**Kick-off: pallet shuttle for deep lanes**

A beverage distributor stores pallets in lanes up to 50 m deep. Forklifts drive into them today, damaging racks and wasting time. It needs a low-profile pallet shuttle: a battery vehicle that runs on rails beneath stored pallets, raises one, carries it in or out and sets it down. It wants 100 a year and will run and repair them itself.

**Fit**
- Rails: 1,066 mm between webs, 910 mm between the running ledges, and 35 mm free depth below the running surface.
- Pallets stand 155 mm above the running surface. They measure 1,200 × 800 or 1,200 × 1,000 mm, long side across the lane.
- Leave 10 mm under a standing pallet and raise a carried one at least 20 mm off its rails.
- Parking space at the lane's mouth is 1,150 mm long.
- A forklift moves the shuttle between lanes on forks 650 mm across their outer edges. Its mass must stay under 250 kg.

**Work**
- Payload 1,500 kg.
- At least 1.0 m/s empty and 0.5 m/s loaded; a lift stroke within 5 s.
- 24 V supply and a 700 W traction rating, to suit the customer's workshop equipment.
- Six hours at 20 pallets an hour, averaging 25 m each way. When energy runs out, one person must return it to work within five minutes, without tools.
- Dry, dusty halls, 5 to 40 °C.

**When things go wrong**
- It must stop for an obstacle before its hard parts touch it.
- A dead shuttle must come out of the lane with its pallet still on it.
- Mechanics have hand tools and pullers. Wearing parts should be catalogue items or simple to replace.

**Money**
Aim for €12,000 a shuttle, with no more than €15,000 of tooling in total. Processes and suppliers are open.

The designer's answer:

## Decisions

**1. Hang the belly between the rails.** The wheels run 20 mm above the belly's lower edge. The belly is 894 mm wide and, with its fork guides, hangs 26 mm below the running surface. That leaves 136 mm between floor and cover. A belly held above the ledges would leave at most 116 mm, too tight round a 115 mm lift gearbox.

With the decks down, the tread's raised bars stand 141 mm above the running surface. A 40 mm stroke then gives 14 mm of clearance and 26 mm of lift.

**2. Fix the load cases.** Payload and decks weigh (1,500 + 35) × 9.81 = 15.1 kN. I take the shuttle at 225 kg for braking and wheel loads.
- *Pallet 100 mm off centre along the lane.* The lift points are 437 mm apart, so one end takes 0.5 + 100/437 = 73%, or 5.5 kN a corner.
- *Load on the treads' inner edges.* These lie 68.5 mm from the lifting plane: 7.36 kN × 68.5 mm / 2 = 252 N m on each deck guide.
- *Rolling.* 1,725 kg × 9.81 × 0.018 = 0.30 kN, with an assumed coefficient.

**3. Use eight wheels and drive four.** Eight 120 × 40 mm polyurethane-tyred wheels carry 2.1 kN each. Four would carry 4.2 kN each and have less support at rail joints. The wheels' tops stay 12 mm below the lowered deck sheet.

Driving only two wheels would fit, but an empty shuttle at a grip of 0.3 could then brake with only 166 N. Four give 331 N. One motor turns the front axle, and a chain on each side drives the next wheel.

The 700 W motor gives 2.2 N m. Through 16 × 18/17 at 94% efficiency, that is 35 N m at the axle; rolling needs 0.30 kN × 60 mm = 18 N m. At 3,000 rpm the treads run at 1.11 m/s. The controller holds a loaded shuttle to 0.55 m/s.

**4. Lift with four cranks.** Four hydraulic cylinders at 160 bar would need only 21 mm bores. They would also need flow dividers to stay level under an offset pallet, and could leak onto the rails. Four linked screws would hold the load, but a failed end switch would drive them into their stops.

A crank of 20 mm throw sets the 40 mm stroke itself. Both ends are dead centres, where the load puts no torque on the gearbox. In mid-stroke the shafts need 15.1 kN × 20 mm = 302 N m. The 1.27 N m motor gives 1.27 × 250 × 21/14 × 0.85 = 405 N m, and a stroke takes 3.75 s.

A duplex chain keeps the second shaft in step. With the pallet offset it pulls 220 N m / 38.2 mm = 5.8 kN, against 44.5 kN breaking load. Cam followers in slotted yokes push the decks up and pull them down.

**5. Guide each deck on two pins.** The cranks move sideways as well as up, so the yokes' slots take the sideways travel and 25 mm pins in dry bushes keep the decks upright. No cable goes to a deck.

**6. Machine two small frames instead of one large chassis.** Castings would need patterns that 100 shuttles a year repay slowly. I choose laser-cut S235 plate, welded. Each pair of 8 mm side plates becomes a frame of 912 × 148 × 128 mm, machined after welding. That suits a far smaller mill than the whole chassis would.

The two frames are then welded to the floor, cross members and end plates. Jaw couplings in the front axle and spherical bearings on the lift shafts take up the remaining misalignment.

**7. Swap the battery.** One pallet takes about 9.5 kJ of mechanical work. At an assumed 60% efficiency, 20 an hour average 88 W; controls add about 40 W. Six hours need 0.77 kWh. Recharging that in five minutes would take 360 A, seven times the cells' capacity per hour.

Eight 50 Ah lithium iron phosphate cells hold 1.28 kWh. The pack, about 15 kg, lifts out by two pop-up handles that leave 52 mm for the fingers. Flared walls guide it onto a socket with floating contacts, and it needs no latch.

**8. See the obstacle before touching it.** The travel brake gives 3.2 × 16.9 / 0.06 = 901 N. With rolling resistance, a loaded shuttle needs 0.22 m to stop from 0.55 m/s, plus what it runs before the brake bites. The safety edge leads the corner buffers by only 18 mm, so it cannot do this alone. A safety laser at each end makes the relay watch the speed fall to 0.1 m/s. From there I estimate a 13 mm stop; the edge's travel before it switches adds to that, and the sum must be measured against the 18 mm.

**9. Tow out what has died.** An M12 socket at each end releases the travel brake from an outside 24 V battery. Towing eyes replace the round buffers. The pull is about 0.3 kN.

**10. Spend aluminium where it saves mass cheaply.** Cover and lid in aluminium save 0.656 × 0.904 × 0.004 m³ × 5,170 kg/m³ = 12 kg over steel. Wheel hubs and side bars are aluminium too.

## Making 100 a year

- **Laser-cut and folded:** end plates, decks, battery well, battery case and most brackets. Changes cost a new cutting file.
- **Laser-cut, then machined:** side plates, motor plate and yokes. The yokes are 42CrMo4 with hardened, ground tracks.
- **Turned from bar:** axles, cranks, guide pins, wheel hubs and bearing housings. Sixteen axle housings share one drawing.
- **Lift shafts:** bright 42CrMo4 bar, milled for keys and ground at the journals.
- **Side bars:** milled from flat bar, with a leaning face that leads the shuttle between the rails.
- **Tyres:** polyurethane moulded onto the hubs.
- **Bought:** motors, gearboxes, chains, sprockets, sealed bearings, cam followers, drives, sensors, safety relay, cells and buffers.

## Assembly and service

1. Weld and machine the side frames; weld and coat the chassis.
2. Fit grommets, end equipment and electronics trays. Later, run the main harness through one duct beside the battery well.
3. Press in the guide bushes; fit axles, cross shaft and gearmotors.
4. Lower the complete lift shafts into their open seats and hang on the yokes.
5. Close and tension the chains with all cranks down; fit the wheels.
6. Fit battery well, side bars, rollers, pins, pads and decks.
7. Screw down the cover, lower in the battery and test in a lane.

With the decks raised, an end wheel comes off after its cover, held by three screws, and a circlip.

## Check against the brief

- **Rails:** met at nominal size. 1,060 mm over the rollers leaves 3 mm a side; the belly is 894 mm wide, of 910, and 26 mm deep, of 35. The buyer must still give the rails' tolerance.
- **Clearance and lift:** met by geometry, 14 and 26 mm against 10 and 20; tyre and deck deflection under load to be tested.
- **Parking length:** met, 1,008 of 1,150 mm over the safety edges; the bumper and coupling called for below must fit into the rest.
- **Forks:** width met, 710 mm between the guides for 650 mm forks. Height missed: only 15 mm of the free depth is left under the floor, and forks for such loads are about 40 mm thick. Can the buyer clear the lane's mouth to more than 20 + 40 = 60 mm below the running surface? The forks' way in there is to be tested.
- **Mass:** not yet shown to be under 250 kg. Budget 200 kg, with 225 kg used for braking; all pieces, with those still missing, must be added up, and the shuttle weighed.
- **Payload:** missed for a pallet 100 mm off centre that rests only on the treads' inner edges, which overloads a guide pin, as set out below. For others, the lift's 405 N m leaves a third over the 302 N m needed, before friction in the deck guides; friction and structure to be worked out, then tested at 1,500 kg.
- **Speed and stroke:** met by ratio, 1.11 and 0.55 m/s against 1.0 and 0.5, and 3.75 s against 5; to be confirmed loaded.
- **24 V, 700 W:** met, the travel motor's rating.
- **Six hours and five-minute return:** to be tested. A pallet takes 25/0.55 + 25/1.11 + 2 × 3.75 = 76 s, before ramps, of the 180 s allowed, and six hours 0.77 of 1.28 kWh. The pack can be swapped only at the lane's mouth or outside, so the controller must turn back on a reserve still to be set.
- **Dust and temperature:** bearings are sealed; the complete shuttle is to be tested.
- **Obstacle stop:** missed at the corners, where the 800 mm safety edge leaves 120 mm a side uncovered and a narrow obstacle meets the buffer or the bare plate first, and for anything lower than 61 mm above the running surface, which passes under the edge; elsewhere to be tested and validated. A contact bumper in the outline of the end plate, full width above the ledges and down to the belly's lower edge between them, must replace the safety edge, with openings for controls, sensors and recovery coupling. A touch can stop the shuttle in time only from 0.1 m/s, so safety sensors must watch this whole outline and slow it beforehand; the laser's one fan misses low obstacles and near corners. The model below still lacks this bumper, these sensors, the recovery coupling, the stronger guide pins and the stiffer lift shafts or open bearings, and can't be released without all five.
- **Recovery:** missed. Someone must reach the shuttle's end, and the lift has no manual lowering. The forklift removes the pallet at the lane's mouth. To keep people out from among stored pallets, each end needs a self-latching coupling for tow rope and brake release that a second shuttle can bring in; its latching has to be tested.
- **Repair:** to be tested. Middle wheels need the deck and side bar off, and lift bearings need still more dismantling.
- **Cost and tooling:** not shown. Quotes for 100 a year must be set against €12,000, and those for jigs and tyre mould against €15,000. Plate, bar stock and catalogue drives serve both aims.

The guides are the weak spot. An offset pallet resting only on the inner edges could put about 370 N m on one pin, whose flange I expect to open near 350 N m. Such pallets must be centred. Some day one won't be, so the pins need a stronger fastening, worked out for 370 N m with a margin and tested; the lift pads and end ribs may have to change with it. A pallet 100 mm off centre also tilts the lift shafts about half a degree in their bearings, near the limit for sealed ones, which leaves nothing for the frames' misalignment. Before release the shafts must become stiffer, or the bearings open ones with separate seals. On a flat floor the shuttle rests on its fork guides and cannot roll.

design.py (build123d, millimetres) builds the pieces and their assembly, and ends with product, the parts list, where each made piece names the folder of its shop programs. Its other words: bodies: what moves as one, the first standing still; joins: how the copies of a body hold; joints: a tree, each at 0 in the pose drawn; stops: copies that meet at the end of a range; loops: pins that close a linkage; couples: gears, screws, belts and cables; rolls: how it runs on the floor; cables: drawn only; order: each copy with the way it comes from, and how far; show: about six seconds of the product at work; along: threaded on before the wire is fixed; carries: the load of its use; yearly: how many are made in a year; spec: the ratings, loads, sizes and flows of such a product; drives: what moves each axis; tools: tool points with their payload. Part 1 of 4:

FILE: design.py
"""Low-profile two-way pallet shuttle, 1,500 kg. x runs across the lane, y along it with the control panel at -y. Heights count from the belly's lower edge."""
from collections import defaultdict, namedtuple
from contextlib import contextmanager
from math import asin, atan2, cos, degrees, hypot, pi, radians, sin, tan

from build123d import *


# ---------------------------------------------------------------- chassis
WIDTH, LENGTH, HEIGHT = 1040, 920, 160
BELLY_X, EAR_X, EAR_Z, EAR_CHAMFER = 447, 331, 47, (17, 31)
FRAME_TOP, OUTER_TOP = 139, 148  # the outer side plates reach up under the decks
SHEET, BEND_R = 4, 4  # end plates, cross members and decks
FLOOR_T, PLATE_T = 3, 8
OUTER_X, INNER_X = BELLY_X - PLATE_T, 319  # bay-side faces of the double side plates
BAY_Y = LENGTH / 2 - SHEET
GAP_X, GAP_W = INNER_X + PLATE_T, OUTER_X - INNER_X - PLATE_T  # the room between the side plates
CROSS_Y, MID_RIB_Y, RIB_TOP = 282, 35, 135
RIB_T, END_RIB_Y = PLATE_T, CROSS_Y + SHEET / 2  # the end ribs stand in line with the cross members and take their thrust
CHAIN_SLOT, CHAIN_SLOT_Z, RIM_NOTCH_R = (110, 28), 66, 3  # the front cross member's top edge carries the load, so its cut-outs are well rounded
MOTOR_PLATE_X = -248  # the face that carries both gearboxes
FORK_X, FORK_W, FORK_L, FORK_T = 370, 30, 760, 6  # the forks go in between two guides under the floor
FLANGE_X, FLANGE_DEPTH, RELIEF_Z = 322, 40, 124

# ---------------------------------------------------------------- fits and threads
SLIP, PRESS = 0.04, 0.01
PITCH = {3: 0.5, 4: 0.7, 5: 0.8, 6: 1, 8: 1.25, 10: 1.5, 12: 1.5}  # M12 is fine: the cam follower's stud
CLEAR = {3: 3.4, 4: 4.5, 5: 5.5, 6: 6.6, 8: 9, 10: 11}
SUNK = 2.24  # head of an ISO 10642 screw, in diameters
STANDOFF_D, STANDOFF_H = {3: 4.2, 5: 7.1}, 10
CLINCH_HOLE, CLINCH_BODY = {4: 5.4, 5: 6.4, 6: 8.7, 8: 10.5}, {4: (7.9, 2), 5: (8.7, 2), 6: (11, 4), 8: (12.7, 5.5)}
WASHER_M8 = (8.4, 16, 1.6)

# ---------------------------------------------------------------- chains, ISO 606
Chain = namedtuple("Chain", "pitch roller inside plate height pin width tooth rows", defaults=[(0,)])
CHAIN_08B = Chain(12.7, 8.51, 7.75, 1.6, 11.8, 4.45, 17, 7.2)
CHAIN_10B = Chain(15.875, 10.16, 9.65, 1.7, 14.7, 5.08, 19.6, 9.1)
CHAIN_10B2 = CHAIN_10B._replace(width=36.2, rows=(-8.3, 8.3))  # duplex, 44.5 kN: seven times the pull in the lift chain, and eight times that in the link chain with the load 100 mm off centre
SIDE_TEETH, AXLE_TEETH, TRAVEL_TEETH, LINK_TEETH, LIFT_TEETH, LIFT_PINION_TEETH = 16, 18, 17, 15, 21, 14
SIDE_LANE, TRAVEL_LANE, SPROCKET_FACE_X = 426, -276, 295
LINK_LANE = SPROCKET_FACE_X - CHAIN_10B2.rows[1] - CHAIN_10B2.tooth / 2
LIFT_LANE = -LINK_LANE
SPROCKET_HUB, PINION_HUB, SET_SCREW_L, KEY_AT = 24, 20, 8, 10
Tensioner = namedtuple("Tensioner", "d length y upper way take_up")  # upper: the run that it bears on; way: up or down; take_up: its slot, from a straight run
SIDE_TENSIONER = Tensioner(20, 23, -262, True, -1, 30)
TRAVEL_SLIDE = (-2, 8)  # the travel chain pulls in both runs, so it has no tensioner: its gearmotor slides along y
# The load always stretches the lift chain's lower run and the link chain's upper run; their tensioners bear on the slack ones.
LIFT_TENSIONER = Tensioner(30, 44, 139, True, -1, 45)
LINK_TENSIONER = Tensioner(16, 55, -20, False, 1, 55)
KEY_SLOT = 11  # in the outer side plate, for the key of the link tensioner's screw
Key = namedtuple("Key", "w h depth length")  # DIN 6885 A
KEY_3, KEY_6, KEY_8, KEY_10 = Key(3, 3, 1.8, 14), Key(6, 6, 3.5, 20), Key(8, 7, 4, 25), Key(10, 8, 5, 45)
CRANK_KEY = KEY_10._replace(length=25)

# ---------------------------------------------------------------- travel
WHEEL_D, WHEEL_W, WHEEL_X, AXLE_Z = 120, 40, 467, 80
END_AXLE_Y = 375
MID_AXLE_Y = END_AXLE_Y - 20 * CHAIN_08B.pitch
AXLE_YS = (-END_AXLE_Y, -MID_AXLE_Y, MID_AXLE_Y, END_AXLE_Y)
HUB_D, HUB_BOSS_D, HUB_RECESS_D, HUB_SEAT = 106, 31, 44, 30  # the boss has the 6205's abutment diameter, and the keyway cuts right through it
CAP_D, CAP_T, CAP_SCREW_R = 82, 4, 31
Bearing = namedtuple("Bearing", "bore outside width split")
B6205, B6200 = Bearing(25, 52, 15, 33.6), Bearing(10, 30, 9, 16.4)
B22207 = Bearing(35, 72, 28, 46)  # sealed spherical roller bearing: it follows the lift shaft's bow of 20 minutes
HOUSING_PILOT, HOUSING_FLANGE, HOUSING_FLATS, HOUSING_BOSS, HOUSING_LIP = 72, 106, 78, 66, 45
HOUSING_L, HOUSING_FLANGE_TOP, HOUSING_SEAT, HOUSING_BOLT_R = 25, 15, 22, 45
SPOT_FACE, SPOT_DEPTH = (80, 108, 9), 0.5  # under each flange, cut with the pilots in the welded side frame
HOUSING_PILOT_L = PLATE_T - SPOT_DEPTH
BORE_CLIP, SHAFT_CLIP = (55, 2, 2.15), (23.9, 1.2, 1.3)  # DIN 472 and DIN 471: groove diameter, ring, groove width
AXLE_BODY_D, AXLE_TAIL_D, CENTRE_DEPTH = 30, 24, 2.5
OUTER_SEAT_X = OUTER_X + HOUSING_SEAT - B6205.width
INNER_SEAT_X, STUB_END_X, DRIVE_END_X = 321, 303, 220  # the inner bearing floats 1 mm off its lip
CLIP_X = WHEEL_X + HUB_SEAT + 0.1
AXLE_END_X, WHEEL_KEY_X = 501, 480
COUPLING_D, COUPLING_L, COUPLING_GAP, COUPLING_KEY = 55, 30, 18, 16  # jaw couplings, size 24: they take up the offset between the side frames
JAWS, JAW_ANGLE, JAW_L, JAW_ROOT, SPIDER_W, SPIDER_BORE = 4, 25, 16, 33, 14, 25
CROSS_END_X = DRIVE_END_X - COUPLING_GAP

# ---------------------------------------------------------------- side bars and guide rollers
BAR_L, BAR_LOW, BAR_TOP, BAR_W, BAR_LEAN, BAR_BLEND = 604, 25, 69, 73, 11.5, 3
RIDGE_W, RIDGE_TOP, RIDGE_L = 52, 85, 516
BAR_POCKET, BAR_POCKET_R, BAR_NOTCH_Z, BAR_RELIEF = (62, 134), 8.5, 45, (58, 57)
BAR_SCREW_YS, BAR_SCREW_Z = (-218, 0, 218), 77
ROLLER_D, ROLLER_W, ROLLER_CROWN, ROLLER_WEB = 48, 20, 5, 26
ROLLER_X, ROLLER_Y, ROLLER_SHIM = 506, 288, 5
ROLLER_SOCKET, ROLLER_THREAD = 5.5, 21  # the shoulder screw's shank stands in the bar

# ---------------------------------------------------------------- lift
THROW, LIFT_Z, LIFT_D, LIFT_BAR, HUB_END_X = 20, 66, 35, 36, 244
LIFT_SHOULDER_X = HUB_END_X - 0.5  # the sprockets are set against sleeve and bearing, clear of the shoulder
LIFT_Y = 55 * CHAIN_10B.pitch / 4
LIFT_PILOT, LIFT_PILOT_L, LIFT_FLANGE, LIFT_LIP, LIFT_HOUSING_L, LIFT_BOLT_R = 82, 20, 114, 64, 37, 49
LIFT_RIM = (79, 9)  # the housing's end is turned down where the deck's inner skirt passes
LIFT_FLOAT, LIFT_CLIP = 2, (75, 2.5, 2.65)  # the left bearing floats; a ring and a DIN 472 clip locate the right one
SLEEVE_D, DRIVER_HOLE, AXLE_DRIVER_HOLE = 42, 15, 10
CRANK_X, CRANK_D, CRANK_L, CRANK_NOSE, CRANK_BORE = 334, 60, 63, (45, 7), 30  # H7 on k5, keyed, and drawn on cold by a central screw
CRANK_SCREW, CRANK_HEAD, END_THREAD, JACK_D, RUN_OUT = 8, (18, 13), 20, 12, 12  # an M12 screw in the central hole jacks the crank off
CRANK_WASHER = (8.4, 17, 4)  # thick enough to bridge the jacking thread
RUN_OUT_Z = CRANK_BORE - RUN_OUT / 2
LIFT_BEARING_X = CRANK_X - B22207.width
LIFT_SEAT = INNER_X + LIFT_PILOT_L - LIFT_BEARING_X + LIFT_FLOAT
LIFT_END_X, LEAD_IN = CRANK_X + CRANK_BORE, 1  # the shaft's end stops on the floor of the crank's socket
FOLLOWER_D, FOLLOWER_W, STUD_D, STUD_L, STUD_THREAD = 32, 14, 12, 25, 13  # KR 32
YOKE_X, YOKE_T, YOKE_W, YOKE_LOW, YOKE_SCREW_YS, YOKE_PLAY = 406, 15, 100, 18, (-36, 5), 0.2
YOKE_TRACK = 2 * THROW + 4
PAD_XS, PAD_END_Y, PAD_ARM, PAD_T, PAD_EDGE = (340, 420, 510), 350, 60, 12, 12  # each pad has an arm out to the deck's outer skirt
GUIDE_X, GUIDE_Y, GUIDE_D, GUIDE_LOW, GUIDE_SPIGOT = 390, 317, 25, 8, (16, 5)  # the boring head of the end pilots passes the housing by 2 mm
GUIDE_PLAY = 0.3  # it takes up the pitch and the tilt of a deck's two pins
PIN_FLANGE, PIN_FLANGE_T, PIN_BOLT_R, PIN_NECK, PIN_ROOT_R = 54, 9, 19, 14, 2
GUIDE_TUBE, GUIDE_NECK, GUIDE_BORE, GUIDE_L = 40, 36, 26, 98  # welded into its shelf, and bored for the bushes in the welded side frame
BUSH_D, BUSH_L = 28, 40
SHELF_T, SHELF_TOP = 10, 27
FLAG_X, FLAG_T, FLAG_D, FLAG_R, FLAG_W, SWITCH_R = 150, 10, 54, 50, 20, 40
SWITCH_BRACKET = (3, 108, 88, 34)  # sheet, width, height, foot

# ---------------------------------------------------------------- gearmotors
TRAVEL_Y, TRAVEL_Z, LIFT_MOTOR_Y, LIFT_MOTOR_Z = -131.1, 64, 63, 70
NUT_BAR_W = 18
Gearmotor = namedtuple("Gearmotor", "ratio flange flange_t pilot bolt_r body length shaft shaft_l key key_at motor rotor stack")
TRAVEL = Gearmotor(16, 100, 8, 80, 57.5, 80, 100, 22, 36, KEY_6, 20, 105, 44, 55)
LIFT = Gearmotor(250, 115, 12, 110, 65, 115, 140, 35, 50, KEY_10._replace(length=40), 27, 85, 40, 35)
MOTOR_SIDE, MOTOR_BOLT_R, MOTOR_PILOT, MOTOR_SHAFT, TAIL_SHAFT = 80, 45, 70, 19, 10  # 80 mm servo flange
BRAKE_D, BRAKE_L, BRAKE_BOLT_R, ENCODER_D, ENCODER_L, ENCODER_BOLT_R = 76, 36, 33, 48, 22, 29
DISC_HUB, DISC_HUB_L, ENCODER_SCREW_AT = 18, 16, 12
MOTOR_RPM, TRAVEL_NM, LIFT_NM = 3000, 2.2, 1.27
Sprocket = namedtuple("Sprocket", "chain teeth bore hub_d hub_l key screw_at turn", defaults=[14, 0])
SIDE_SPROCKET = Sprocket(CHAIN_08B, SIDE_TEETH, AXLE_BODY_D, 50, SPROCKET_HUB, KEY_8)
AXLE_SPROCKET = SIDE_SPROCKET._replace(teeth=AXLE_TEETH, bore=AXLE_TAIL_D)
TRAVEL_PINION = Sprocket(CHAIN_08B, TRAVEL_TEETH, TRAVEL.shaft, 45, PINION_HUB, TRAVEL.key)
LIFT_PINION = Sprocket(CHAIN_10B2, LIFT_PINION_TEETH, LIFT.shaft, 54, 27, LIFT.key, 21.5)
LINK_SPROCKET = Sprocket(CHAIN_10B2, LINK_TEETH, LIFT_D, 55, LINK_LANE - HUB_END_X, KEY_10, 24)
FRONT_LINK_SPROCKET = LINK_SPROCKET._replace(turn=180 / LINK_TEETH)  # the shafts lie an odd number of half pitches apart
LIFT_SPROCKET = LINK_SPROCKET._replace(teeth=LIFT_TEETH, hub_d=80)

# ---------------------------------------------------------------- decks and cover
DECK_X, DECK_W, DECK_L, TREAD_T = 425, 186, 906, 4
DECK_TOP = HEIGHT - TREAD_T
PAD_TOP = DECK_TOP - SHEET
PAD_LOW = PAD_TOP - PAD_T
INNER_SKIRT_Z, SKIRT_Z, SKIRT_END_Z, SKIRT_NOTCH = 103, 89, 120, (252, 322, 106, 103)
SKIRT_SLOT = (-24, 109, 22, 30)
END_SKIRT_T, END_SKIRT_Z, END_SKIRT_ROOM = 3, HEIGHT - 2 * THROW - 5, 3  # raised, it still stands 5 mm below the ear's top
TREAD_W, TREAD_L = 175, 902
LOZENGE, LOZENGE_PITCH = (26, 5, 1.2), 45  # top length, top width, height; embossed instead of rolled
PAD_SCREW_XS, PAD_SCREW_PITCH, PAD_SCREW_SHIFT = (349, 406), 41, -15.5
EDGE_SCREW_X, ARM_SCREW_Y = 500, 218
EDGE_SCREWS = [(x, y) for x in (EDGE_SCREW_X, PAD_SCREW_XS[0]) for y in (-436, 0, 436)]
COVER_W, COVER_L, COVER_T = 656, 904, 4
COVER_SCREW_XS, COVER_SCREW_Y = (-291, -97, 97, 291), 434
SLOT_X, SLOT_Y, SLOT = 195, 428, (50, 22)
COVER_HOLE, SMALL_SCREW = (-30, 18, 6), (27, -139)

# ---------------------------------------------------------------- end plates: x, and depth from the outer face
POD_X, POD_Z, POD_D, POD_TIP, POD_L, POD_SEAT = 487, 101, 62, 42, 26, (17, 16)
POD_SLEEVE, POD_BORE = (8.4, 12, POD_L - POD_SEAT[1]), 11.6  # a pressed-in steel sleeve takes the screw's load
BUFFER_X, BUFFER_Z = 262, 41  # with the buffers screwed out, their two M8 nuts take the eyes that a dead shuttle is towed by
RESCUE_X, RESCUE_Z, M12_HOLE = -55, 72, 12.5  # the socket that releases the travel brake lies under the safety edge
EDGE_L, EDGE_Z, EDGE_H, EDGE_OUT, CARRIER = 800, 96, 30, 44, (25, 10)
CARRIER_SCREW_XS, EDGE_CABLE_X = (-370, -170, 0, 170, 370), 416
STOP_X, STOP_Z, STOP_HOLE, STOP_SCREW, STOP_DEPTH = -135, 40, 64, (50, 25), 10
BUTTON_XS, BUTTON_Z, PANEL_HOLE = (87, 140, 193), 43, 22.3  # IEC 60947-5-1
WINDOW, WINDOW_Z = (72, 30, 8), 40
VENT, PIN_HOLES = (-200, 51, 28, 6, -30), [(47, 52), (55, 34)]
LASER_W, LASER_LOW, LASER_SCREW = 56, 115, (39, 125)
RAIL_WINDOW, RAIL_SCREW_XS, RAIL_SCREW_DEPTH, RAIL_SHELF = (480.5, 58, 37, 14), (468, 493), 15, (52, 18, 3, 51.5)
GUSSET, GUSSET_Z = (60, 24), END_SKIRT_Z - END_SKIRT_ROOM - SHEET / 2  # braces each ear behind its pod
NAMEPLATE = (324, 73, 83, 1)
CABLE_DEPTH, RAIL_LEAD_Z, GROMMET_HOLE, ANTENNA_X = 16, 60, 12, 190  # an M8 plug passes the hole; the slit grommet goes round its lead
THIN = 2  # brackets and trays
BRACKET, BRACKET_HOLES, BRACKET_NUTS = (24, 42, 44), (20, 36), (18, 32)  # width, foot, upright
PALLET_SENSOR, LANE_SENSOR, LANE_DEPTH = (44, 20, 42), (60, 40, 36), 32
LANE_TILT, TILT_SLOT = 8, 5  # the lane sensor looks up at the next stored pallet, and ranges it from 1.9 to 0.9 m

# ---------------------------------------------------------------- battery
LID_X, LID_Y, LID_W, LID_L, LID_R, LID_GAP = 159, -62, 240, 430, 10, 1.5
HANDLE, HANDLE_SLOT, HANDLE_BODY, HANDLE_Y, HANDLE_STUD_X = (108, 32, 3.5), (78, 13), (84, 22, 14), 193, 48
GRIP_T, GRIP_RISE, GRIP_LEG, GRIP_LEG_X, GRIP_HEAD = 8, 60, 7, 34, (10, 4)  # pushed, the bar springs up; drawn out, it leaves 52 mm for the fingers
LID_SCREWS = [(x, y) for x in (-103, 103) for y in (-195, 0, 195)]
WELL_SCREWS = [(x, y) for x in (-132, 132) for y in (-196, 0, 196)] + [(x, y) for x in (-100, 100) for y in (-228, 228)]
CASE_XS, CASE_L, CASE_LOW, CASE_FLANGE, NOSE_L, NOSE_Z = (-114, 95), 418, 9.5, 19, 86, 102  # set in beside the link chain, and stepped over the lift shaft
CASE_MID_Y, CASE_DEEP = NOSE_L / 2, CASE_L - NOSE_L
WELL_T, WELL_PLAY, WELL_FRONT_Z, WELL_RIM, RIM_T = 1.5, 1, 99, (286, 478), 5  # the well locates the pack
WELL_FLARE, FRONT_FLARE, RIGHT_FLARE = (25, 14), (32, 13), (50, 21.5)  # angle and height: the walls lead the pack in from 7.5 mm aside
WELL_FEET = [(x, CASE_MID_Y + y) for x in (CASE_XS[0] + 19, CASE_XS[1] - 19) for y in (-150, 150)]
WELL_FIXINGS = [(x, CASE_MID_Y + y) for x in (-60, 60) for y in (-140, 140)]
CELL, MODULE_CELLS, POLE_X, POLE_H, LUG_L = (148, 40, 100), 4, 55, 4, 24
POLE_SCREW_L, POLE_WASHER, POLE_SPRING = 10, (9, 0.8), (1, 0.1)  # flat washer; conical washer: its thickness, and its rise when tight
INSULATOR, END_PLATE_T, END_SCREW_Y, STRAP, STRAP_ZS = 1, 8, 45, (16, 0.8), (20, 68)  # two modules, each strapped between end plates
CELL_PITCH = CELL[1] + INSULATOR
MODULE_YS = (-43, -43 + 2 * POLE_X + CELL_PITCH)  # one busbar's pitch between their inner poles
STACK = MODULE_CELLS * CELL_PITCH + INSULATOR
LINER = (STACK, 300, INSULATOR)
BMS, BMS_AT, BMS_SCREW_Y, BMS_POSTS = (150, 16, 75), (-102, 45), 82, dict(pack=-30, sense=-12, cells=48)
PACK_FUSE, PACK_FUSE_AT, PACK_FUSE_SCREW_X = (50, 24, 20), (-10, -150), 32
PLUG, PLUG_AT, PLUG_SCREW_X, PLUG_FLANGE_T, PLUG_ZS = (42, 16), (-75, -193), 27, 4, (-30, 20)
SOCKET_W, SOCKET_ZS, SOCKET_SCREW, SOCKET_FLOAT = 60, (50, 90), (25, 60), 2.5  # its contacts float further than the pack can shift
SOCKET_X = LID_X + PLUG_AT[0]

# ---------------------------------------------------------------- electrics
TRAY_TOP, POST_H, CABLE_BEND = STANDOFF_H + THIN, 8, 3.3
POWER_TRAY, CONTROL_TRAY = (-118, -34.5, 254, 99), (0, 344, 596, 108)  # middle and size
POWER_FEET = [(-237, -38.5), (1, -76), (1, 7)]
CONTROL_FEET = [(x, 340) for x in (-140, 128)] + [(x, 390) for x in (-288, 0, 288)] + [(-288, 300)]
DRIVE, DRIVE_ATS, DRIVE_SCREW_X, DRIVE_POST = (128, 40, 26), [(-166, -59.5), (-166, -17.5)], 70, 13
DRIVE_PORTS = dict(motor=-54, chopper=-34, sto=-20, can_in=-6, can_out=8, encoder=22, minus=37, plus=53)
RESISTOR, RESISTOR_AT, RESISTOR_SCREW = (50, 46, 18), (-38.5, 92), 31  # on the motor plate, which takes its heat
CONTACTOR_AT, CONTACTOR_SCREW_X, FUSE_AT, FUSE_SCREW_X = (-45, -11), 28, (-45, -55), 38
CONTACTOR, CONTACTOR_POSTS = (44, 42, 40), dict(load=-16, mirror=-5, coil=5, line=16)
FUSE, FUSE_POSTS = (64, 26, 22), dict(main=-20, control=0, pack=20)
HUB, HUB_DEPTH, HUB_SCREW_X, HUB_PORTS = (250, 30, 18), 151, 131, range(-110, 111, 20)
RAIL_AT, RAIL_L, RELAY_X, RADIO_X = (-220, 344), 130, -245, -195
BOARD_AT, BOARD, BOARD_HOLES = (218, 340), (150, 90, 1.6), [(x, y) for x in (-70, 0, 70) for y in (-40, 40)]
BOARD_PLUGS = dict(supply=(-54, -36), power=(-39, -36), travel_brake=(-24, -36), lift_brake=(-12, -36), drives=(18, -36), precharge=(33, -36), relay=(51, -36),
                   rescue=(-27, 12), hub=(-50, 36), radio=(-22, 36), lift_up=(20, 36), lift_down=(48, 36))
DUCT_X, DUCT_Z, DUCT, DUCT_HOLE, DUCT_SCREW_Y = 27, 112, (25, 540), 36, 262
DUCT_HOLE_ZS = {-1: DUCT_Z - 8, 1: DUCT_Z}  # the front one lies lower: it passes under the notch for the well's frame
DUCT_TAB, TAB_T = (40, 30, 8), 3  # from its root to the duct's middle, reach, and gap for the grommet
SWITCH_GROMMET = (243, 66)

UP, DOWN = (Align.CENTER, Align.CENTER, Align.MIN), (Align.CENTER, Align.CENTER, Align.MAX)
CORNER, CUT = (Align.MIN, Align.MIN), Mode.SUBTRACT
BOTH = (-1, 1)


# ================================================================ shared features
def at(x, y, z, axis=(0, 0, 1), across=None):
    """A place whose z axis points along axis."""
    return Plane((x, y, z), x_dir=across, z_dir=axis).location


def circle_of(radius, angles):
    return [(radius * cos(radians(a)), radius * sin(radians(a))) for a in angles]


def square_of(radius):
    return circle_of(radius, (45, 135, 225, 315))


def holes(points, d):
    """Round holes in the open sketch."""
    with Locations(*points):
        Circle(d / 2, mode=CUT)


def window(x0, x1, y0, y1, r=0):
    """A rectangular opening in the open sketch."""
    with Locations(((x0 + x1) / 2, (y0 + y1) / 2)):
        RectangleRounded(abs(x1 - x0), abs(y1 - y0), r, mode=CUT) if r else Rectangle(abs(x1 - x0), abs(y1 - y0), mode=CUT)


def seat(x, z, d):
    """A round seat that is open to the top edge, in the open sketch."""
    with Locations((x, z + HEIGHT / 2)):
        SlotCenterToCenter(HEIGHT, d, rotation=90, mode=CUT)


def take_up_slot(loop, side=1, width=CLEAR[8]):
    """The slot of a tensioner's screw, in the open sketch."""
    _, _, y, _, way, take_up = loop.tensioner
    start = round(loop.tensioner_at[1] - way * (loop.push + 0.5))
    with Locations((side * y, start + way * take_up / 2)):
        SlotCenterToCenter(take_up, width, rotation=90, mode=CUT)


def drilled(places, d, depth):
    with Locations(*places):
        Cylinder(d / 2, depth, align=DOWN, mode=CUT)


def tapped(places, d, depth):
    """A blind thread, with its core hole three pitches deeper."""
    drilled(places, d, depth)
    drilled(places, d - PITCH[d], depth + 3 * PITCH[d])


def countersunk(places, d, depth, hole=None):
    hole = hole or CLEAR[d]
    drilled(places, hole, depth)
    with Locations(*places):
        Cone(hole / 2, SUNK * d / 2, (SUNK * d - hole) / 2, align=DOWN, mode=CUT)


def block(x0, x1, y0, y1, z0, z1, mode=Mode.ADD):
    with Locations(((x0 + x1) / 2, (y0 + y1) / 2, (z0 + z1) / 2)):
        Box(abs(x1 - x0), abs(y1 - y0), abs(z1 - z0), mode=mode)


def barrel(d, z0, z1, mode=Mode.ADD, xy=(0, 0)):
    with Locations((*xy, min(z0, z1))):
        Cylinder(d / 2, abs(z1 - z0), align=UP, mode=mode)


def section(points, rounds=()):
    """Half the section of a turned piece: (radius, z) corners, and (corner, radius) for those that are rounded."""
    with BuildSketch(Plane.XZ) as sketch:
        with BuildLine():
            Polyline(*points, close=True)
        make_face()
        for corner, radius in rounds:
            fillet(sketch.vertices().sort_by_distance((*corner, 0))[0], radius)
    return sketch.sketch


def folded(points, t, radius, plane):
    """The section of a folded sheet, from the corners of its middle line."""
    with BuildSketch(plane) as sketch:
        with BuildLine():
            FilletPolyline(*points, radius=radius + t / 2)
        trace(line_width=t)
    return sketch.sketch


def keyseat(key, d, z):
    """The outline of a keyseat's floor on the +x side of a shaft."""
    with BuildSketch(Plane.YZ.offset(d / 2 - key.depth)) as sketch:
        with Locations((0, z)):
            SlotOverall(key.length, key.w, rotation=90)
    return sketch.sketch


def keyway(key, d, z0, z1):
    block(0, d / 2 + key.h - key.depth + 0.3, -key.w / 2 - 0.01, key.w / 2 + 0.01, z0, z1, CUT)


def hexagon(flats, z):
    with BuildSketch(Plane.XY.offset(z)) as sketch:
        RegularPolygon(flats / 2, 6, major_radius=False)
    return sketch.sketch


def hook(points, centre):
    return [(centre[0] + x, centre[1] + y) for x, y in points]


# ================================================================ chain geometry
def pitch_radius(chain, teeth):
    return chain.pitch / 2 / sin(pi / teeth)


def limit(too_far, most):
    """The furthest place between 0 and most that isn't too far."""
    low, high = 0, most
    for _ in range(20):
        middle = (low + high) / 2
        low, high = (low, middle) if too_far(middle) else (middle, high)
    return round(low, 3)


def tangent(wheel, following):
    """The outward direction of the run from one wheel to the next, clockwise round the loop."""
    span = following.centre - wheel.centre
    return atan2(span.imag, span.real) + pi / 2 - asin((wheel.radius - following.radius) / abs(span))


class Wheel(namedtuple("Wheel", "centre radius teeth")):
    def rim(self, angle):
        return self.centre + self.radius * complex(cos(angle), sin(angle))


class Loop:
    """A closed roller chain round two sprockets, drawn tight by their distance or by a tensioner. Places are y + zj from the first sprocket's axis; that sprocket has a gap at its top."""

    def __init__(self, chain, links, first, teeth, second, second_teeth, tensioner=None):
        self.chain, self.links, self.first, self.tensioner = chain, links, first, tensioner
        a, b = Wheel(0j, pitch_radius(chain, teeth), teeth), Wheel(complex(*second) - complex(*first), pitch_radius(chain, second_teeth), second_teeth)
        self.rollers = self.lay([a, b])[1][:links]
        if tensioner:
            self.tighten(a, b)
        gap = max(self.rollers, key=abs) - b.centre
        self.second_gap = atan2(gap.imag, gap.real)

    def tighten(self, a, b):
        """Pushes the tensioner into its run until the chain has no slack."""
        chain, links, first, tensioner = self.chain, self.links, self.first, self.tensioner
        outgoing = (sin(tangent(a, b)) > 0) == tensioner.upper
        normal, y, way = tangent(a, b) if outgoing else tangent(b, a), tensioner.y - first[0], tensioner.way * 1j
        straight = complex(y, (a.radius - y * cos(normal)) / sin(normal))
        reach = (1 if tensioner.way * sin(normal) > 0 else -1) * (chain.height + tensioner.d) / 2  # negative outside the loop
        idler = lambda push: Wheel(straight + way * (push - abs(reach / sin(normal))), reach, pi / asin(chain.pitch / 2 / reach))
        wheels = lambda push: [a, idler(push), b] if outgoing else [a, b, idler(push)]
        self.push = limit(lambda push: self.lay(wheels(push))[0] > links, tensioner.take_up)
        self.rollers = self.lay(wheels(self.push))[1][:links]
        kink = straight + way * self.push
        centre = kink - way * limit(lambda back: self.room(kink - way * back) > tensioner.d / 2, tensioner.d)
        self.tensioner_at = tensioner.y, first[1] + centre.imag

    def lay(self, wheels):
        """The length of the way round these wheels in pitches, and the rollers along it."""
        pairs = list(zip(wheels, wheels[1:] + wheels[:1]))
        normals = [tangent(*pair) for pair in pairs]
        length, rollers, u = 0, [], round((normals[0] - pi / 2) * wheels[0].teeth / (2 * pi), 4) % 1
        for (wheel, following), normal, leaving in zip(pairs, normals, normals[1:] + normals[:1]):
            start, end = wheel.rim(normal), following.rim(normal)
            run, wrap = abs(end - start) / self.chain.pitch, (((normal - leaving) / (2 * pi) + 0.25) % 1 - 0.25) * following.teeth
            while (along := u + len(rollers) - length) < run + wrap:
                rollers.append(start + (end - start) * along / run if along < run else following.rim(normal - (along - run) * 2 * pi / following.teeth))
            length += run + wrap
        return length, rollers

    def room(self, place):
        """From a place to the nearest link plate."""
        links = enumerate(zip(self.rollers, self.rollers[1:] + self.rollers[:1]))
        return min(abs(a + (b - a) * min(1, max(0, ((place - a) / (b - a)).real)) - place) - (self.chain.height - k % 2) / 2 for k, (a, b) in links)


SIDE_LOOP = Loop(CHAIN_08B, 56, (-END_AXLE_Y, AXLE_Z), SIDE_TEETH, (-MID_AXLE_Y, AXLE_Z), SIDE_TEETH, SIDE_TENSIONER)
TRAVEL_LOOP = Loop(CHAIN_08B, 56, (-END_AXLE_Y, AXLE_Z), AXLE_TEETH, (TRAVEL_Y, TRAVEL_Z), TRAVEL_TEETH)
LINK_LOOP = Loop(CHAIN_10B2, 70, (LIFT_Y, LIFT_Z), LINK_TEETH, (-LIFT_Y, LIFT_Z), LINK_TEETH, LINK_TENSIONER)
LIFT_LOOP = Loop(CHAIN_10B2, 38, (LIFT_Y, LIFT_Z), LIFT_TEETH, (LIFT_MOTOR_Y, LIFT_MOTOR_Z), LIFT_PINION_TEETH, LIFT_TENSIONER)

# ---------------------------------------------------------------- hole patterns that two pieces share
HOUSING_BOLTS, LIFT_BOLTS = circle_of(HOUSING_BOLT_R, (90, 270)), circle_of(LIFT_BOLT_R, (0, 180, 270))
CAP_SCREWS, BRAKE_BOLTS, ENCODER_BOLTS = circle_of(CAP_SCREW_R, (0, 120, 240)), circle_of(BRAKE_BOLT_R, (90, 210, 330)), circle_of(ENCODER_BOLT_R, (45, 225))
TRAVEL_BOLTS, TRAVEL_SLOT = square_of(TRAVEL.bolt_r), (TRAVEL_Y + sum(TRAVEL_SLIDE) / 2, TRAVEL_Z)
CABLE_Y = LENGTH / 2 - CABLE_DEPTH
PALLET_BRACKET_X, LANE_BRACKET_X = SLOT_X + PALLET_SENSOR[0] / 2, LANE_SENSOR[0] / 2
SLOT_DEPTH = LENGTH / 2 - SLOT_Y
SWITCH_X = FLAG_X + FLAG_T + 18
SWITCH_FEET = [(SWITCH_X + 22, LIFT_Y + y) for y in (-20, 20)]
FRONT_HUB_FEET = [(s * HUB_SCREW_X, HUB_DEPTH - LENGTH / 2) for s in BOTH]
WELL_STUDS = hook(WELL_FIXINGS, (LID_X, LID_Y))
END_SCREWS = [(s * (STACK + END_PLATE_T) / 2, y + e * END_SCREW_Y) for s in BOTH for y in MODULE_YS for e in BOTH]
BMS_FIXINGS = hook([(0, s * BMS_SCREW_Y) for s in BOTH], BMS_AT)
PACK_FUSE_FIXINGS, PLUG_FIXINGS = hook([(s * PACK_FUSE_SCREW_X, 0) for s in BOTH], PACK_FUSE_AT), hook([(s * PLUG_SCREW_X, 0) for s in BOTH], PLUG_AT)


def pad_screws(end):
    return [(x, end * LIFT_Y + PAD_SCREW_SHIFT + k * PAD_SCREW_PITCH) for x in PAD_SCREW_XS for k in (-1, 0, 1)] + [(EDGE_SCREW_X, end * ARM_SCREW_Y)]


def lozenges():
    """Middle and slant of each raised bar of the tread that is clear of the screws."""
    screws = [(x - DECK_X, y) for x, y in EDGE_SCREWS + pad_screws(-1) + pad_screws(1)]
    for row in range(-3, 4):
        slant = 45 if row % 2 else 135
        for k in range(-19, 20):
            x, y = row * LOZENGE_PITCH / 2, k * LOZENGE_PITCH / 2
            spine = [(x + s * cos(radians(slant)), y + s * sin(radians(slant))) for s in range(-12, 13, 4)]
            if (k + row) % 2 == 0 and all(hypot(a - u, b - v) > 16.5 for a, b in spine for u, v in screws):
                yield x, y, slant


# ================================================================ chassis
def make_floor_pan():
    with BuildPart() as part:
        with BuildSketch():
            Rectangle(2 * OUTER_X, 2 * BAY_Y)
            holes(POWER_FEET + CONTROL_FEET, STANDOFF_D[5])
            holes(WELL_STUDS + SWITCH_FEET + FRONT_HUB_FEET, 4)  # flush studs: nothing stands out under the belly
            holes([(s * 410, y) for s in BOTH for y in (-410, -80, 100, 410)] + [(-200, y) for y in (-420, -230, 230, 420)], 9)  # drains
        extrude(amount=FLOOR_T)
        countersunk([at(-end * (LANE_BRACKET_X + x), end * (LENGTH / 2 - LANE_DEPTH), 0, (0, 0, -1)) for end in BOTH for x in BRACKET_NUTS], 4, FLOOR_T)
    return part.part


def make_fork_guide():
    with BuildPart() as part:
        with BuildSketch():
            SlotOverall(FORK_L, FORK_W, rotation=90)
        extrude(amount=FORK_T)
    return part.part


def spot_faces():
    with BuildSketch(Plane.XY.offset(PLATE_T)) as sketch:
        with Locations(*[(y, AXLE_Z) for y in AXLE_YS]):
            RectangleRounded(*SPOT_FACE)
    return sketch.sketch


def make_outer_side_plate():
    """Its top face looks at the wheels. The holes for keys lie behind the side bar or below it"""
    with BuildPart() as part:
        with BuildSketch():
            Rectangle(2 * BAY_Y, OUTER_TOP, align=(Align.CENTER, Align.MIN))
            for y in AXLE_YS:
                holes([(y, AXLE_Z)], HOUSING_PILOT)
                holes(hook(HOUSING_BOLTS, (y, AXLE_Z)), 8)
            holes([(y, BAR_SCREW_Z) for y in BAR_SCREW_YS], 8)
            for s in BOTH:
                take_up_slot(SIDE_LOOP, s)
                holes(hook(LIFT_BOLTS, (s * LIFT_Y, LIFT_Z)), DRIVER_HOLE)
                holes([(s * CABLE_Y, RAIL_LEAD_Z)], GROMMET_HOLE)
                window(s * ARM_SCREW_Y - PAD_ARM / 2 - 3, s * ARM_SCREW_Y + PAD_ARM / 2 + 3, PAD_LOW - 3, HEIGHT, 3)
                window(s * (DECK_L / 2 - END_SKIRT_T - 2 * END_SKIRT_ROOM), s * LENGTH, END_SKIRT_Z - END_SKIRT_ROOM, HEIGHT, 2)
            take_up_slot(LINK_LOOP, 1, KEY_SLOT)
        extrude(amount=PLATE_T)
        extrude(spot_faces(), amount=-SPOT_DEPTH, mode=CUT)
    return part.part


def make_inner_side_plate():
    """Its top face looks into the bay."""
    with BuildPart() as part:
        with BuildSketch():
            with Locations((0, FLOOR_T)):
                Rectangle(2 * BAY_Y, FRAME_TOP - FLOOR_T, align=(Align.CENTER, Align.MIN))
            for y in AXLE_YS:
                holes([(y, AXLE_Z)], HOUSING_PILOT)
                holes(hook(HOUSING_BOLTS, (y, AXLE_Z)), 8)
            for s in BOTH:
                seat(s * LIFT_Y, LIFT_Z, LIFT_PILOT)
                holes(hook(LIFT_BOLTS, (s * LIFT_Y, LIFT_Z)), CLEAR[8])
                holes([(s * CABLE_Y, RAIL_LEAD_Z), (s * CABLE_Y, EDGE_Z - 2)], GROMMET_HOLE)
                window(s * (LENGTH / 2 - FLANGE_DEPTH - 1), s * LENGTH, FRAME_TOP - SHEET - BEND_R - 1, HEIGHT, 2)
            take_up_slot(LINK_LOOP, -1)
            window(-65, 65, 90, 120, 12)
        extrude(amount=PLATE_T)
        extrude(spot_faces(), amount=-SPOT_DEPTH, mode=CUT)
    return part.part


def make_cross_member(front):
    with BuildPart() as part:
        with BuildSketch():
            with Locations((0, FLOOR_T)):
                Rectangle(2 * INNER_X, FRAME_TOP - FLOOR_T, align=(Align.CENTER, Align.MIN))
            holes([(DUCT_X, DUCT_HOLE_ZS[-1 if front else 1])], DUCT_HOLE)
            holes([(x, 68) for x in (-190, -70)], 80)
            if front:
                window(LID_X - WELL_RIM[0] / 2 - RIM_NOTCH_R, LID_X + WELL_RIM[0] / 2 + RIM_NOTCH_R, FRAME_TOP - RIM_T - 0.5, HEIGHT, RIM_NOTCH_R)
                with Locations((TRAVEL_LANE, CHAIN_SLOT_Z)):
                    SlotOverall(*CHAIN_SLOT, rotation=90, mode=CUT)
                holes([(SOCKET_X + s * SOCKET_SCREW[0], SOCKET_SCREW[1]) for s in BOTH], CLEAR[5])
            else:
                holes([(130, 68)], 80)
                holes([SWITCH_GROMMET], DUCT_HOLE)
        extrude(amount=SHEET)
    return part.part


def make_front_cross_member():
    return make_cross_member(True)


def make_rear_cross_member():
    return make_cross_member(False)


def make_rib():
    with BuildPart() as part:
        with BuildSketch():
            with Locations((0, FLOOR_T)):
                Rectangle(GAP_W, RIB_TOP - FLOOR_T, align=CORNER)
            window(-10, 14, INNER_SKIRT_Z - 4, HEIGHT, 4)
            window(SIDE_LANE - GAP_X - 12, GAP_W + 10, 37, 123, 4)
        extrude(amount=RIB_T)
    return part.part


def make_guide_shelf():
    with BuildPart() as part:
        with BuildSketch():
            with Locations((GAP_X - GUIDE_X, 0)):
                Rectangle(GAP_W, 2 * (GUIDE_Y - END_RIB_Y - RIB_T / 2), align=(Align.MIN, Align.CENTER))
            holes([(0, 0)], GUIDE_NECK + 0.3)
        extrude(amount=SHELF_T)
    return part.part


def make_motor_plate():
    with BuildPart() as part:
        with BuildSketch():
            with Locations((0, FLOOR_T)):
                Rectangle(2 * CROSS_Y, FRAME_TOP - FLOOR_T, align=(Align.CENTER, Align.MIN))
            holes([(LIFT_MOTOR_Y, LIFT_MOTOR_Z)], LIFT.pilot)
            holes(hook(square_of(LIFT.bolt_r), (LIFT_MOTOR_Y, LIFT_MOTOR_Z)), 8)
            for places, width in (([TRAVEL_SLOT], TRAVEL.pilot), (hook(TRAVEL_BOLTS, TRAVEL_SLOT), CLEAR[8])):
                with Locations(*places):
                    SlotCenterToCenter(TRAVEL_SLIDE[1] - TRAVEL_SLIDE[0], width, mode=CUT)
            seat(-LIFT_Y, LIFT_Z, SLEEVE_D + 6)
            seat(LIFT_Y, LIFT_Z, LIFT_SPROCKET.hub_d + 6)
            take_up_slot(LIFT_LOOP)
            holes(hook(HOUSING_BOLTS[:1], (-MID_AXLE_Y, AXLE_Z)) + hook(HOUSING_BOLTS, (MID_AXLE_Y, AXLE_Z)), AXLE_DRIVER_HOLE)  # for the keys of the axle housings' screws
            holes([(RESISTOR_AT[0], RESISTOR_AT[1] + s * RESISTOR_SCREW) for s in BOTH], 4)
        extrude(amount=PLATE_T)
    return part.part


def make_nut_bar():
    """Two of them clamp the travel gearbox to the motor plate; the screws' friction holds 9 kN, against 2.3 kN of chain pull."""
    half = TRAVEL_BOLTS[0][1]
    with BuildPart() as part:
        with BuildSketch():
            RectangleRounded(NUT_BAR_W, 2 * half + NUT_BAR_W, 3)
            holes([(0, s * half) for s in BOTH], 8)
        extrude(amount=PLATE_T)
    return part.part


def make_duct_tab():
    """It reaches round the grommet, from the cross member's face to under the duct's end."""
    root, reach, gap = DUCT_TAB
    with BuildPart() as part:
        with BuildSketch():
            Rectangle(root + DUCT[0] / 2, reach, align=CORNER)
            window(root - DUCT_HOLE / 2 - 4, 2 * root, -gap, gap, 3)
            holes([(root, CROSS_Y - DUCT_SCREW_Y)], 3)
        extrude(amount=TAB_T)
    return part.part


def make_sensor_shelf():
    width, depth, t, _ = RAIL_SHELF
    with BuildPart() as part:
        with BuildSketch():
            Rectangle(width, depth, align=CORNER)
            holes([(x - BELLY_X, RAIL_SCREW_DEPTH - SHEET) for x in RAIL_SCREW_XS], 3)
        extrude(amount=t)
    return part.part


def make_ear_gusset():
    with BuildPart() as part:
        with BuildSketch() as plate:
            Rectangle(*GUSSET, align=CORNER)
            chamfer(plate.vertices().sort_by_distance((*GUSSET, 0))[0], 10)
            holes([(x - BELLY_X, RAIL_SCREW_DEPTH - SHEET) for x in RAIL_SCREW_XS], 7)  # for the key of the rail sensor's screws
        extrude(amount=SHEET)
    return part.part


def make_end_plate(front):
    """Outer face at y = 0, the flange toward +y. The rear one is"""
    half, knee = WIDTH / 2, FRAME_TOP - SHEET - BEND_R
    side = [(BELLY_X, 0), (BELLY_X, EAR_Z), (half - EAR_CHAMFER[0], EAR_Z), (half, EAR_Z + EAR_CHAMFER[1]), (half, HEIGHT), (EAR_X, HEIGHT), (EAR_X, knee)]
    face = lambda x, z: at(x, 0, z, (0, -1, 0))
    with BuildPart() as part:
        with BuildSketch(Plane.XZ) as wall:
            Polygon(*side, *[(-x, z) for x, z in reversed(side)], align=None)
            fillet([v for v in wall.vertices() if v.Y > knee + 1 or (abs(v.X) > BELLY_X + 1) or v.Y < 1], 4)
            for s in BOTH:
                seat(s * (EAR_X + FLANGE_X) / 2, RELIEF_Z + 3, EAR_X - FLANGE_X)
                x, z, w, h = RAIL_WINDOW
                window(s * (x - w / 2), s * (x + w / 2), z - h / 2, z + h / 2)
                holes([(s * POD_X, POD_Z), (s * BUFFER_X, BUFFER_Z)], CLINCH_HOLE[8])
            window(-WINDOW[0] / 2, WINDOW[0] / 2, WINDOW_Z - WINDOW[1] / 2, WINDOW_Z + WINDOW[1] / 2, WINDOW[2])
            holes([(STOP_X, STOP_Z)], STOP_HOLE)
            holes([(RESCUE_X, RESCUE_Z)], M12_HOLE)
            holes([(x, EDGE_Z) for x in CARRIER_SCREW_XS], 4)
            holes([(EDGE_CABLE_X, EDGE_Z - 2)], GROMMET_HOLE)
            if front:
                holes([(x, BUTTON_Z) for x in BUTTON_XS], PANEL_HOLE)
                holes(PIN_HOLES, 4.2)
                with Locations(VENT[:2]):
                    SlotOverall(*VENT[2:4], rotation=VENT[4], mode=CUT)
            else:
                holes([(ANTENNA_X, BUTTON_Z)], M12_HOLE)
        extrude(amount=-SHEET)
        flange = [(SHEET / 2, knee - 1), (SHEET / 2, FRAME_TOP - SHEET / 2), (FLANGE_DEPTH, FRAME_TOP - SHEET / 2)]
        extrude(folded(flange, SHEET, BEND_R, Plane.YZ), amount=FLANGE_X, both=True)
        block(-LASER_W / 2 - 1, LASER_W / 2 + 1, -1, FLANGE_DEPTH + 1, LASER_LOW - 1, HEIGHT, CUT)
        for s in BOTH:
            block(s * SLOT_X - SLOT[0] / 2, s * SLOT_X + SLOT[0] / 2, SLOT_DEPTH - SLOT[1] / 2, FLANGE_DEPTH + 1, knee, HEIGHT, CUT)
            countersunk([(s * (PALLET_BRACKET_X + x), SLOT_DEPTH, FRAME_TOP) for x in BRACKET_NUTS], 4, SHEET)
            countersunk([face(s * LASER_SCREW[0], LASER_SCREW[1]), face(STOP_X + s * STOP_SCREW[0], STOP_SCREW[1])], 5, SHEET)
        drilled([(x, LENGTH / 2 - COVER_SCREW_Y, FRAME_TOP) for x in COVER_SCREW_XS], CLINCH_HOLE[5], SHEET)
    return part.part


def make_front_plate():
    return make_end_plate(True)


def make_rear_plate():
    return make_end_plate(False)


# ================================================================ covers and decks
def cover_screws():
    return [(x, s * COVER_SCREW_Y) for s in BOTH for x in COVER_SCREW_XS] + hook(WELL_SCREWS, (LID_X, LID_Y))


def make_cover():
    with BuildPart() as part:
        with BuildSketch():
            RectangleRounded(COVER_W, COVER_L, 3)
            with Locations((LID_X, LID_Y)):
                RectangleRounded(LID_W + 2 * LID_GAP, LID_L + 2 * LID_GAP, LID_R + LID_GAP, mode=CUT)
            with GridLocations(2 * SLOT_X, 2 * SLOT_Y, 2, 2):
                RectangleRounded(*SLOT, 2, mode=CUT)
            holes([COVER_HOLE[:2]], COVER_HOLE[2] + 0.5)
        extrude(amount=COVER_T)
        countersunk([(x, y, COVER_T) for x, y in cover_screws()], 5, COVER_T)
        countersunk([(*SMALL_SCREW, COVER_T)], 4, COVER_T)
    return part.part


def make_deck():
    """The top face lies at z = 0, the outer skirt at +x."""
    x, half = DECK_W / 2 - SHEET / 2, DECK_L / 2
    near, far, notch_z, knee_z = SKIRT_NOTCH
    with BuildPart() as part:
        channel = [(-x, INNER_SKIRT_Z - DECK_TOP), (-x, -SHEET / 2), (x, -SHEET / 2), (x, SKIRT_Z - DECK_TOP)]
        extrude(folded(channel, SHEET, BEND_R, Plane.XZ), amount=half, both=True)
        with BuildSketch(Plane((DECK_W / 2, 0, -DECK_TOP), x_dir=(0, 1, 0), z_dir=(1, 0, 0))):
            Polygon((near, 0), (half, 0), (half, SKIRT_END_Z), (far, knee_z), (far, notch_z), (near, notch_z), align=None)
            mirror(about=Plane.YZ)
            with Locations(SKIRT_SLOT[:2]):
                Rectangle(*SKIRT_SLOT[2:])
        extrude(amount=-SHEET, mode=CUT)
        drilled([at(SHEET - DECK_W / 2, end * LIFT_Y, LIFT_Z - DECK_TOP, (1, 0, 0)) for end in BOTH], LIFT_RIM[0] + 2, SHEET)  # over the lift housings; raised, 3.5 mm of it clear the cover, too little for a fingertip
        drilled([(x - DECK_X, y, 0) for x, y in EDGE_SCREWS], CLINCH_HOLE[6], SHEET)
        drilled([(x - DECK_X, y, 0) for end in BOTH for x, y in pad_screws(end)], CLEAR[6], SHEET)
    return part.part

def make_end_skirt():
    """It shuts the deck's end, so that no gap opens over the ear. The origin is the deck's."""
    half, low, step = DECK_W / 2 - SHEET, END_SKIRT_Z - DECK_TOP, SKIRT_END_Z - END_SKIRT_Z
    with BuildPart() as part:
        with BuildSketch() as plate:
            Polygon((-half, low), (half - step, low), (half, low + step), (half, -SHEET), (-half, -SHEET), align=None)
            fillet(plate.vertices().group_by(Axis.Y)[-1], BEND_R + 0.5)
        extrude(amount=END_SKIRT_T)
    return part.part


def make_tread_plate():
    length, width, rise = LOZENGE
    with BuildPart() as bar:
        with BuildSketch():
            SlotOverall(length + 2 * rise, width + 2 * rise)
        extrude(amount=rise, taper=45)
    with BuildPart() as part:
        Box(TREAD_W, TREAD_L, TREAD_T, align=UP)
        with Locations(*[Pos(x, y, TREAD_T) * Rot(0, 0, slant) for x, y, slant in lozenges()]):
            add(bar.part)
        with Locations(*[Pos(x, y, 0) * Rot(0, 0, slant) for x, y, slant in lozenges()]):
            add(bar.part, mode=CUT)
        countersunk([(x - DECK_X, y, TREAD_T) for x, y in EDGE_SCREWS + pad_screws(-1) + pad_screws(1)], 6, TREAD_T)
    return part.part


def make_nameplate():
    with BuildPart() as part:
        with BuildSketch():
            RectangleRounded(*NAMEPLATE[1:3], 1, align=CORNER)
        extrude(amount=NAMEPLATE[3])
    return part.part


def make_corner_pod():
    tip, seat_r, bore_r, floor = POD_TIP / 2, POD_SEAT[0] / 2, POD_BORE / 2, POD_SLEEVE[2]
    with BuildPart() as part:
        outline = [(bore_r, 0), (POD_D / 2, 0), (POD_D / 2, 3), (tip, POD_L), (seat_r, POD_L), (seat_r, floor), (bore_r, floor)]
        revolve(section(outline, [((tip, POD_L), 2)]), Axis.Z)
    return part.part


def carrier_section():
    """A C rail, 25 x 10: x across its back, y outward."""
    w, h = CARRIER[0] / 2, CARRIER[1]
    side = [(w, 0), (w, h), (w - 5, h), (w - 5, h - 2), (w - 2, h - 2), (w - 2, 2)]
    return side + [(-x, y) for x, y in reversed(side)]


def make_edge_carrier():
    with BuildPart() as part:
        with BuildSketch():
            Polygon(*carrier_section(), align=None)
        extrude(amount=EDGE_L / 2, both=True)
        drilled([at(0, 2, x, (0, 1, 0)) for x in CARRIER_SCREW_XS], CLEAR[4], 2)
    return part.part


# ================================================================ travel
def axle_outline(inner_end):
    """Half the section of an axle, along the shuttle's x."""
    seat_r, hub_r, body_r, tail_r, groove_r = (B6205.bore + PRESS) / 2, (B6205.bore - SLIP / 2) / 2, AXLE_BODY_D / 2, (AXLE_TAIL_D - SLIP / 2) / 2, SHAFT_CLIP[0] / 2
    tail = [(tail_r - 0.8, inner_end), (tail_r, inner_end + 0.8), (tail_r, STUB_END_X - 1), (seat_r, STUB_END_X + 1)] if inner_end < STUB_END_X else [(seat_r - 1, inner_end), (seat_r, inner_end + 1)]
    shoulder = OUTER_SEAT_X + B6205.width
    return [(0, inner_end), *tail, (seat_r, INNER_SEAT_X), (body_r - 0.5, INNER_SEAT_X), (body_r, INNER_SEAT_X + 0.5), (body_r, OUTER_SEAT_X), (seat_r, OUTER_SEAT_X), (seat_r, shoulder), (hub_r, shoulder + 1),
            (hub_r, CLIP_X), (groove_r, CLIP_X), (groove_r, CLIP_X + SHAFT_CLIP[2]), (hub_r, CLIP_X + SHAFT_CLIP[2]), (hub_r, AXLE_END_X - 0.8), (hub_r - 0.8, AXLE_END_X), (0, AXLE_END_X)]


STUB_KEYS = [(KEY_8, B6205.bore, WHEEL_KEY_X), (KEY_8, AXLE_BODY_D, SIDE_LANE - KEY_AT)]
DRIVE_KEYS = STUB_KEYS + [(KEY_8, AXLE_TAIL_D, KEY_AT - TRAVEL_LANE), (KEY_8, AXLE_TAIL_D, DRIVE_END_X + COUPLING_KEY)]
CROSS_KEYS = [(KEY_8, AXLE_TAIL_D, s * (CROSS_END_X - COUPLING_KEY)) for s in BOTH]
LIFT_KEY_X, CRANK_KEY_X = (HUB_END_X + SPROCKET_FACE_X) / 2, CRANK_X + CRANK_BORE / 2
LIFT_KEYS = [(key, LIFT_D, s * x) for s in BOTH for key, x in ((KEY_10, LIFT_KEY_X), (CRANK_KEY, CRANK_KEY_X))]  # in one line: they set the cranks' phase


def make_axle(inner_end, keys):
    """z = 0 is the wheel's end."""
    with BuildPart() as part:
        revolve(section([(r, x - AXLE_END_X) for r, x in axle_outline(inner_end)]), Axis.Z)
        with Locations(Pos(), at(0, 0, inner_end - AXLE_END_X, (0, 0, -1))):
            Cone(0, CENTRE_DEPTH * tan(radians(30)), CENTRE_DEPTH, align=DOWN, mode=CUT)
        for key, d, x in keys:
            extrude(keyseat(key, d, x - AXLE_END_X), amount=key.h, mode=CUT)
    return part.part


def make_stub_axle():
    return make_axle(STUB_END_X, STUB_KEYS)


def make_drive_axle():
    return make_axle(DRIVE_END_X, DRIVE_KEYS)


def make_cross_shaft():
    with BuildPart() as part:
        Cylinder(AXLE_TAIL_D / 2, 2 * CROSS_END_X)
        chamfer(part.edges().filter_by(GeomType.CIRCLE), 0.8)
        for key, d, x in CROSS_KEYS:
            extrude(keyseat(key, d, x), amount=key.h, mode=CUT)
    return part.part


def housing_outline(pilot, pilot_l, flange, top, boss, length, bore, depth, lip, wall, clip, rim=None):
    """Half the section of a flanged bearing housing, from the pilot's end. wall: where the circlip's groove ends. rim: diameter and length of a thinner end."""
    pilot_r, bore_r, groove_r = (pilot - 2 * SLIP) / 2, bore / 2, clip[0] / 2
    end_r = rim[0] / 2 if rim else pilot_r
    step = [(end_r, rim[1]), (pilot_r, rim[1] + pilot_r - end_r)] if rim else []
    return [(bore_r + 0.8, 0), (end_r - 0.8, 0), (end_r, 0.8), *step, (pilot_r, pilot_l), (flange / 2, pilot_l), (flange / 2, top), (boss / 2, top), (boss / 2, length - 1), (boss / 2 - 1, length),
            (lip / 2, length), (lip / 2, depth), (bore_r, depth), (bore_r, wall), (groove_r, wall), (groove_r, wall - clip[2]), (bore_r, wall - clip[2]), (bore_r, 0.8)]


def axle_housing_outline():
    return housing_outline(HOUSING_PILOT, HOUSING_PILOT_L, HOUSING_FLANGE, HOUSING_FLANGE_TOP, HOUSING_BOSS, HOUSING_L, B6205.outside, HOUSING_SEAT, HOUSING_LIP, HOUSING_SEAT - B6205.width, BORE_CLIP)


def lift_housing_outline():
    wall = LIFT_SEAT - LIFT_FLOAT - B22207.width
    return housing_outline(LIFT_PILOT, LIFT_PILOT_L, LIFT_FLANGE, LIFT_PILOT_L + PLATE_T, LIFT_PILOT, LIFT_HOUSING_L, B22207.outside, LIFT_SEAT, LIFT_LIP, wall, LIFT_CLIP, LIFT_RIM)


def make_axle_housing():
    with BuildPart() as part:
        revolve(section(axle_housing_outline()), Axis.Z)
        for s in BOTH:
            block(s * HOUSING_FLATS / 2, s * HOUSING_FLANGE, -HOUSING_FLANGE, HOUSING_FLANGE, 0, HOUSING_L, CUT)
        drilled([(x, y, HOUSING_L) for x, y in HOUSING_BOLTS], CLEAR[8], HOUSING_L)
    return part.part


def hub_outline():
    bore_r, boss, face = B6205.bore / 2, OUTER_SEAT_X + B6205.width - WHEEL_X, WHEEL_W - CAP_T
    return [(bore_r + 0.5, boss), (HUB_BOSS_D / 2, boss), (HUB_BOSS_D / 2, 0), (HUB_D / 2, 0), (HUB_D / 2, WHEEL_W), (CAP_D / 2 + 1, WHEEL_W), (CAP_D / 2 + 1, face),
            (HUB_RECESS_D / 2, face), (HUB_RECESS_D / 2, HUB_SEAT), (bore_r, HUB_SEAT), (bore_r, boss + 0.5)]


def make_wheel_hub():
    with BuildPart() as part:
        revolve(section(hub_outline()), Axis.Z)
        keyway(KEY_8, B6205.bore, -WHEEL_W, HUB_SEAT)
        tapped([(x, y, WHEEL_W - CAP_T) for x, y in CAP_SCREWS], 5, 11)
    return part.part


def make_tyre():
    r = WHEEL_D / 2
    with BuildPart() as part:
        revolve(section([(HUB_D / 2, 0), (r, 0), (r, WHEEL_W), (HUB_D / 2, WHEEL_W)], [((r, 0), 2), ((r, WHEEL_W), 2)]), Axis.Z)
    return part.part


def make_wheel_cap():
    with BuildPart() as part:
        Cylinder(CAP_D / 2, CAP_T, align=UP)
        countersunk([(x, y, CAP_T) for x, y in CAP_SCREWS], 5, CAP_T)
    return part.part


def bar_section():
    foot = BAR_W - (BAR_TOP - BAR_LOW) * tan(radians(BAR_LEAN))
    return [(0, BAR_LOW), (foot, BAR_LOW), (BAR_W, BAR_TOP), (RIDGE_W, BAR_TOP), (RIDGE_W, RIDGE_TOP), (0, RIDGE_TOP)]
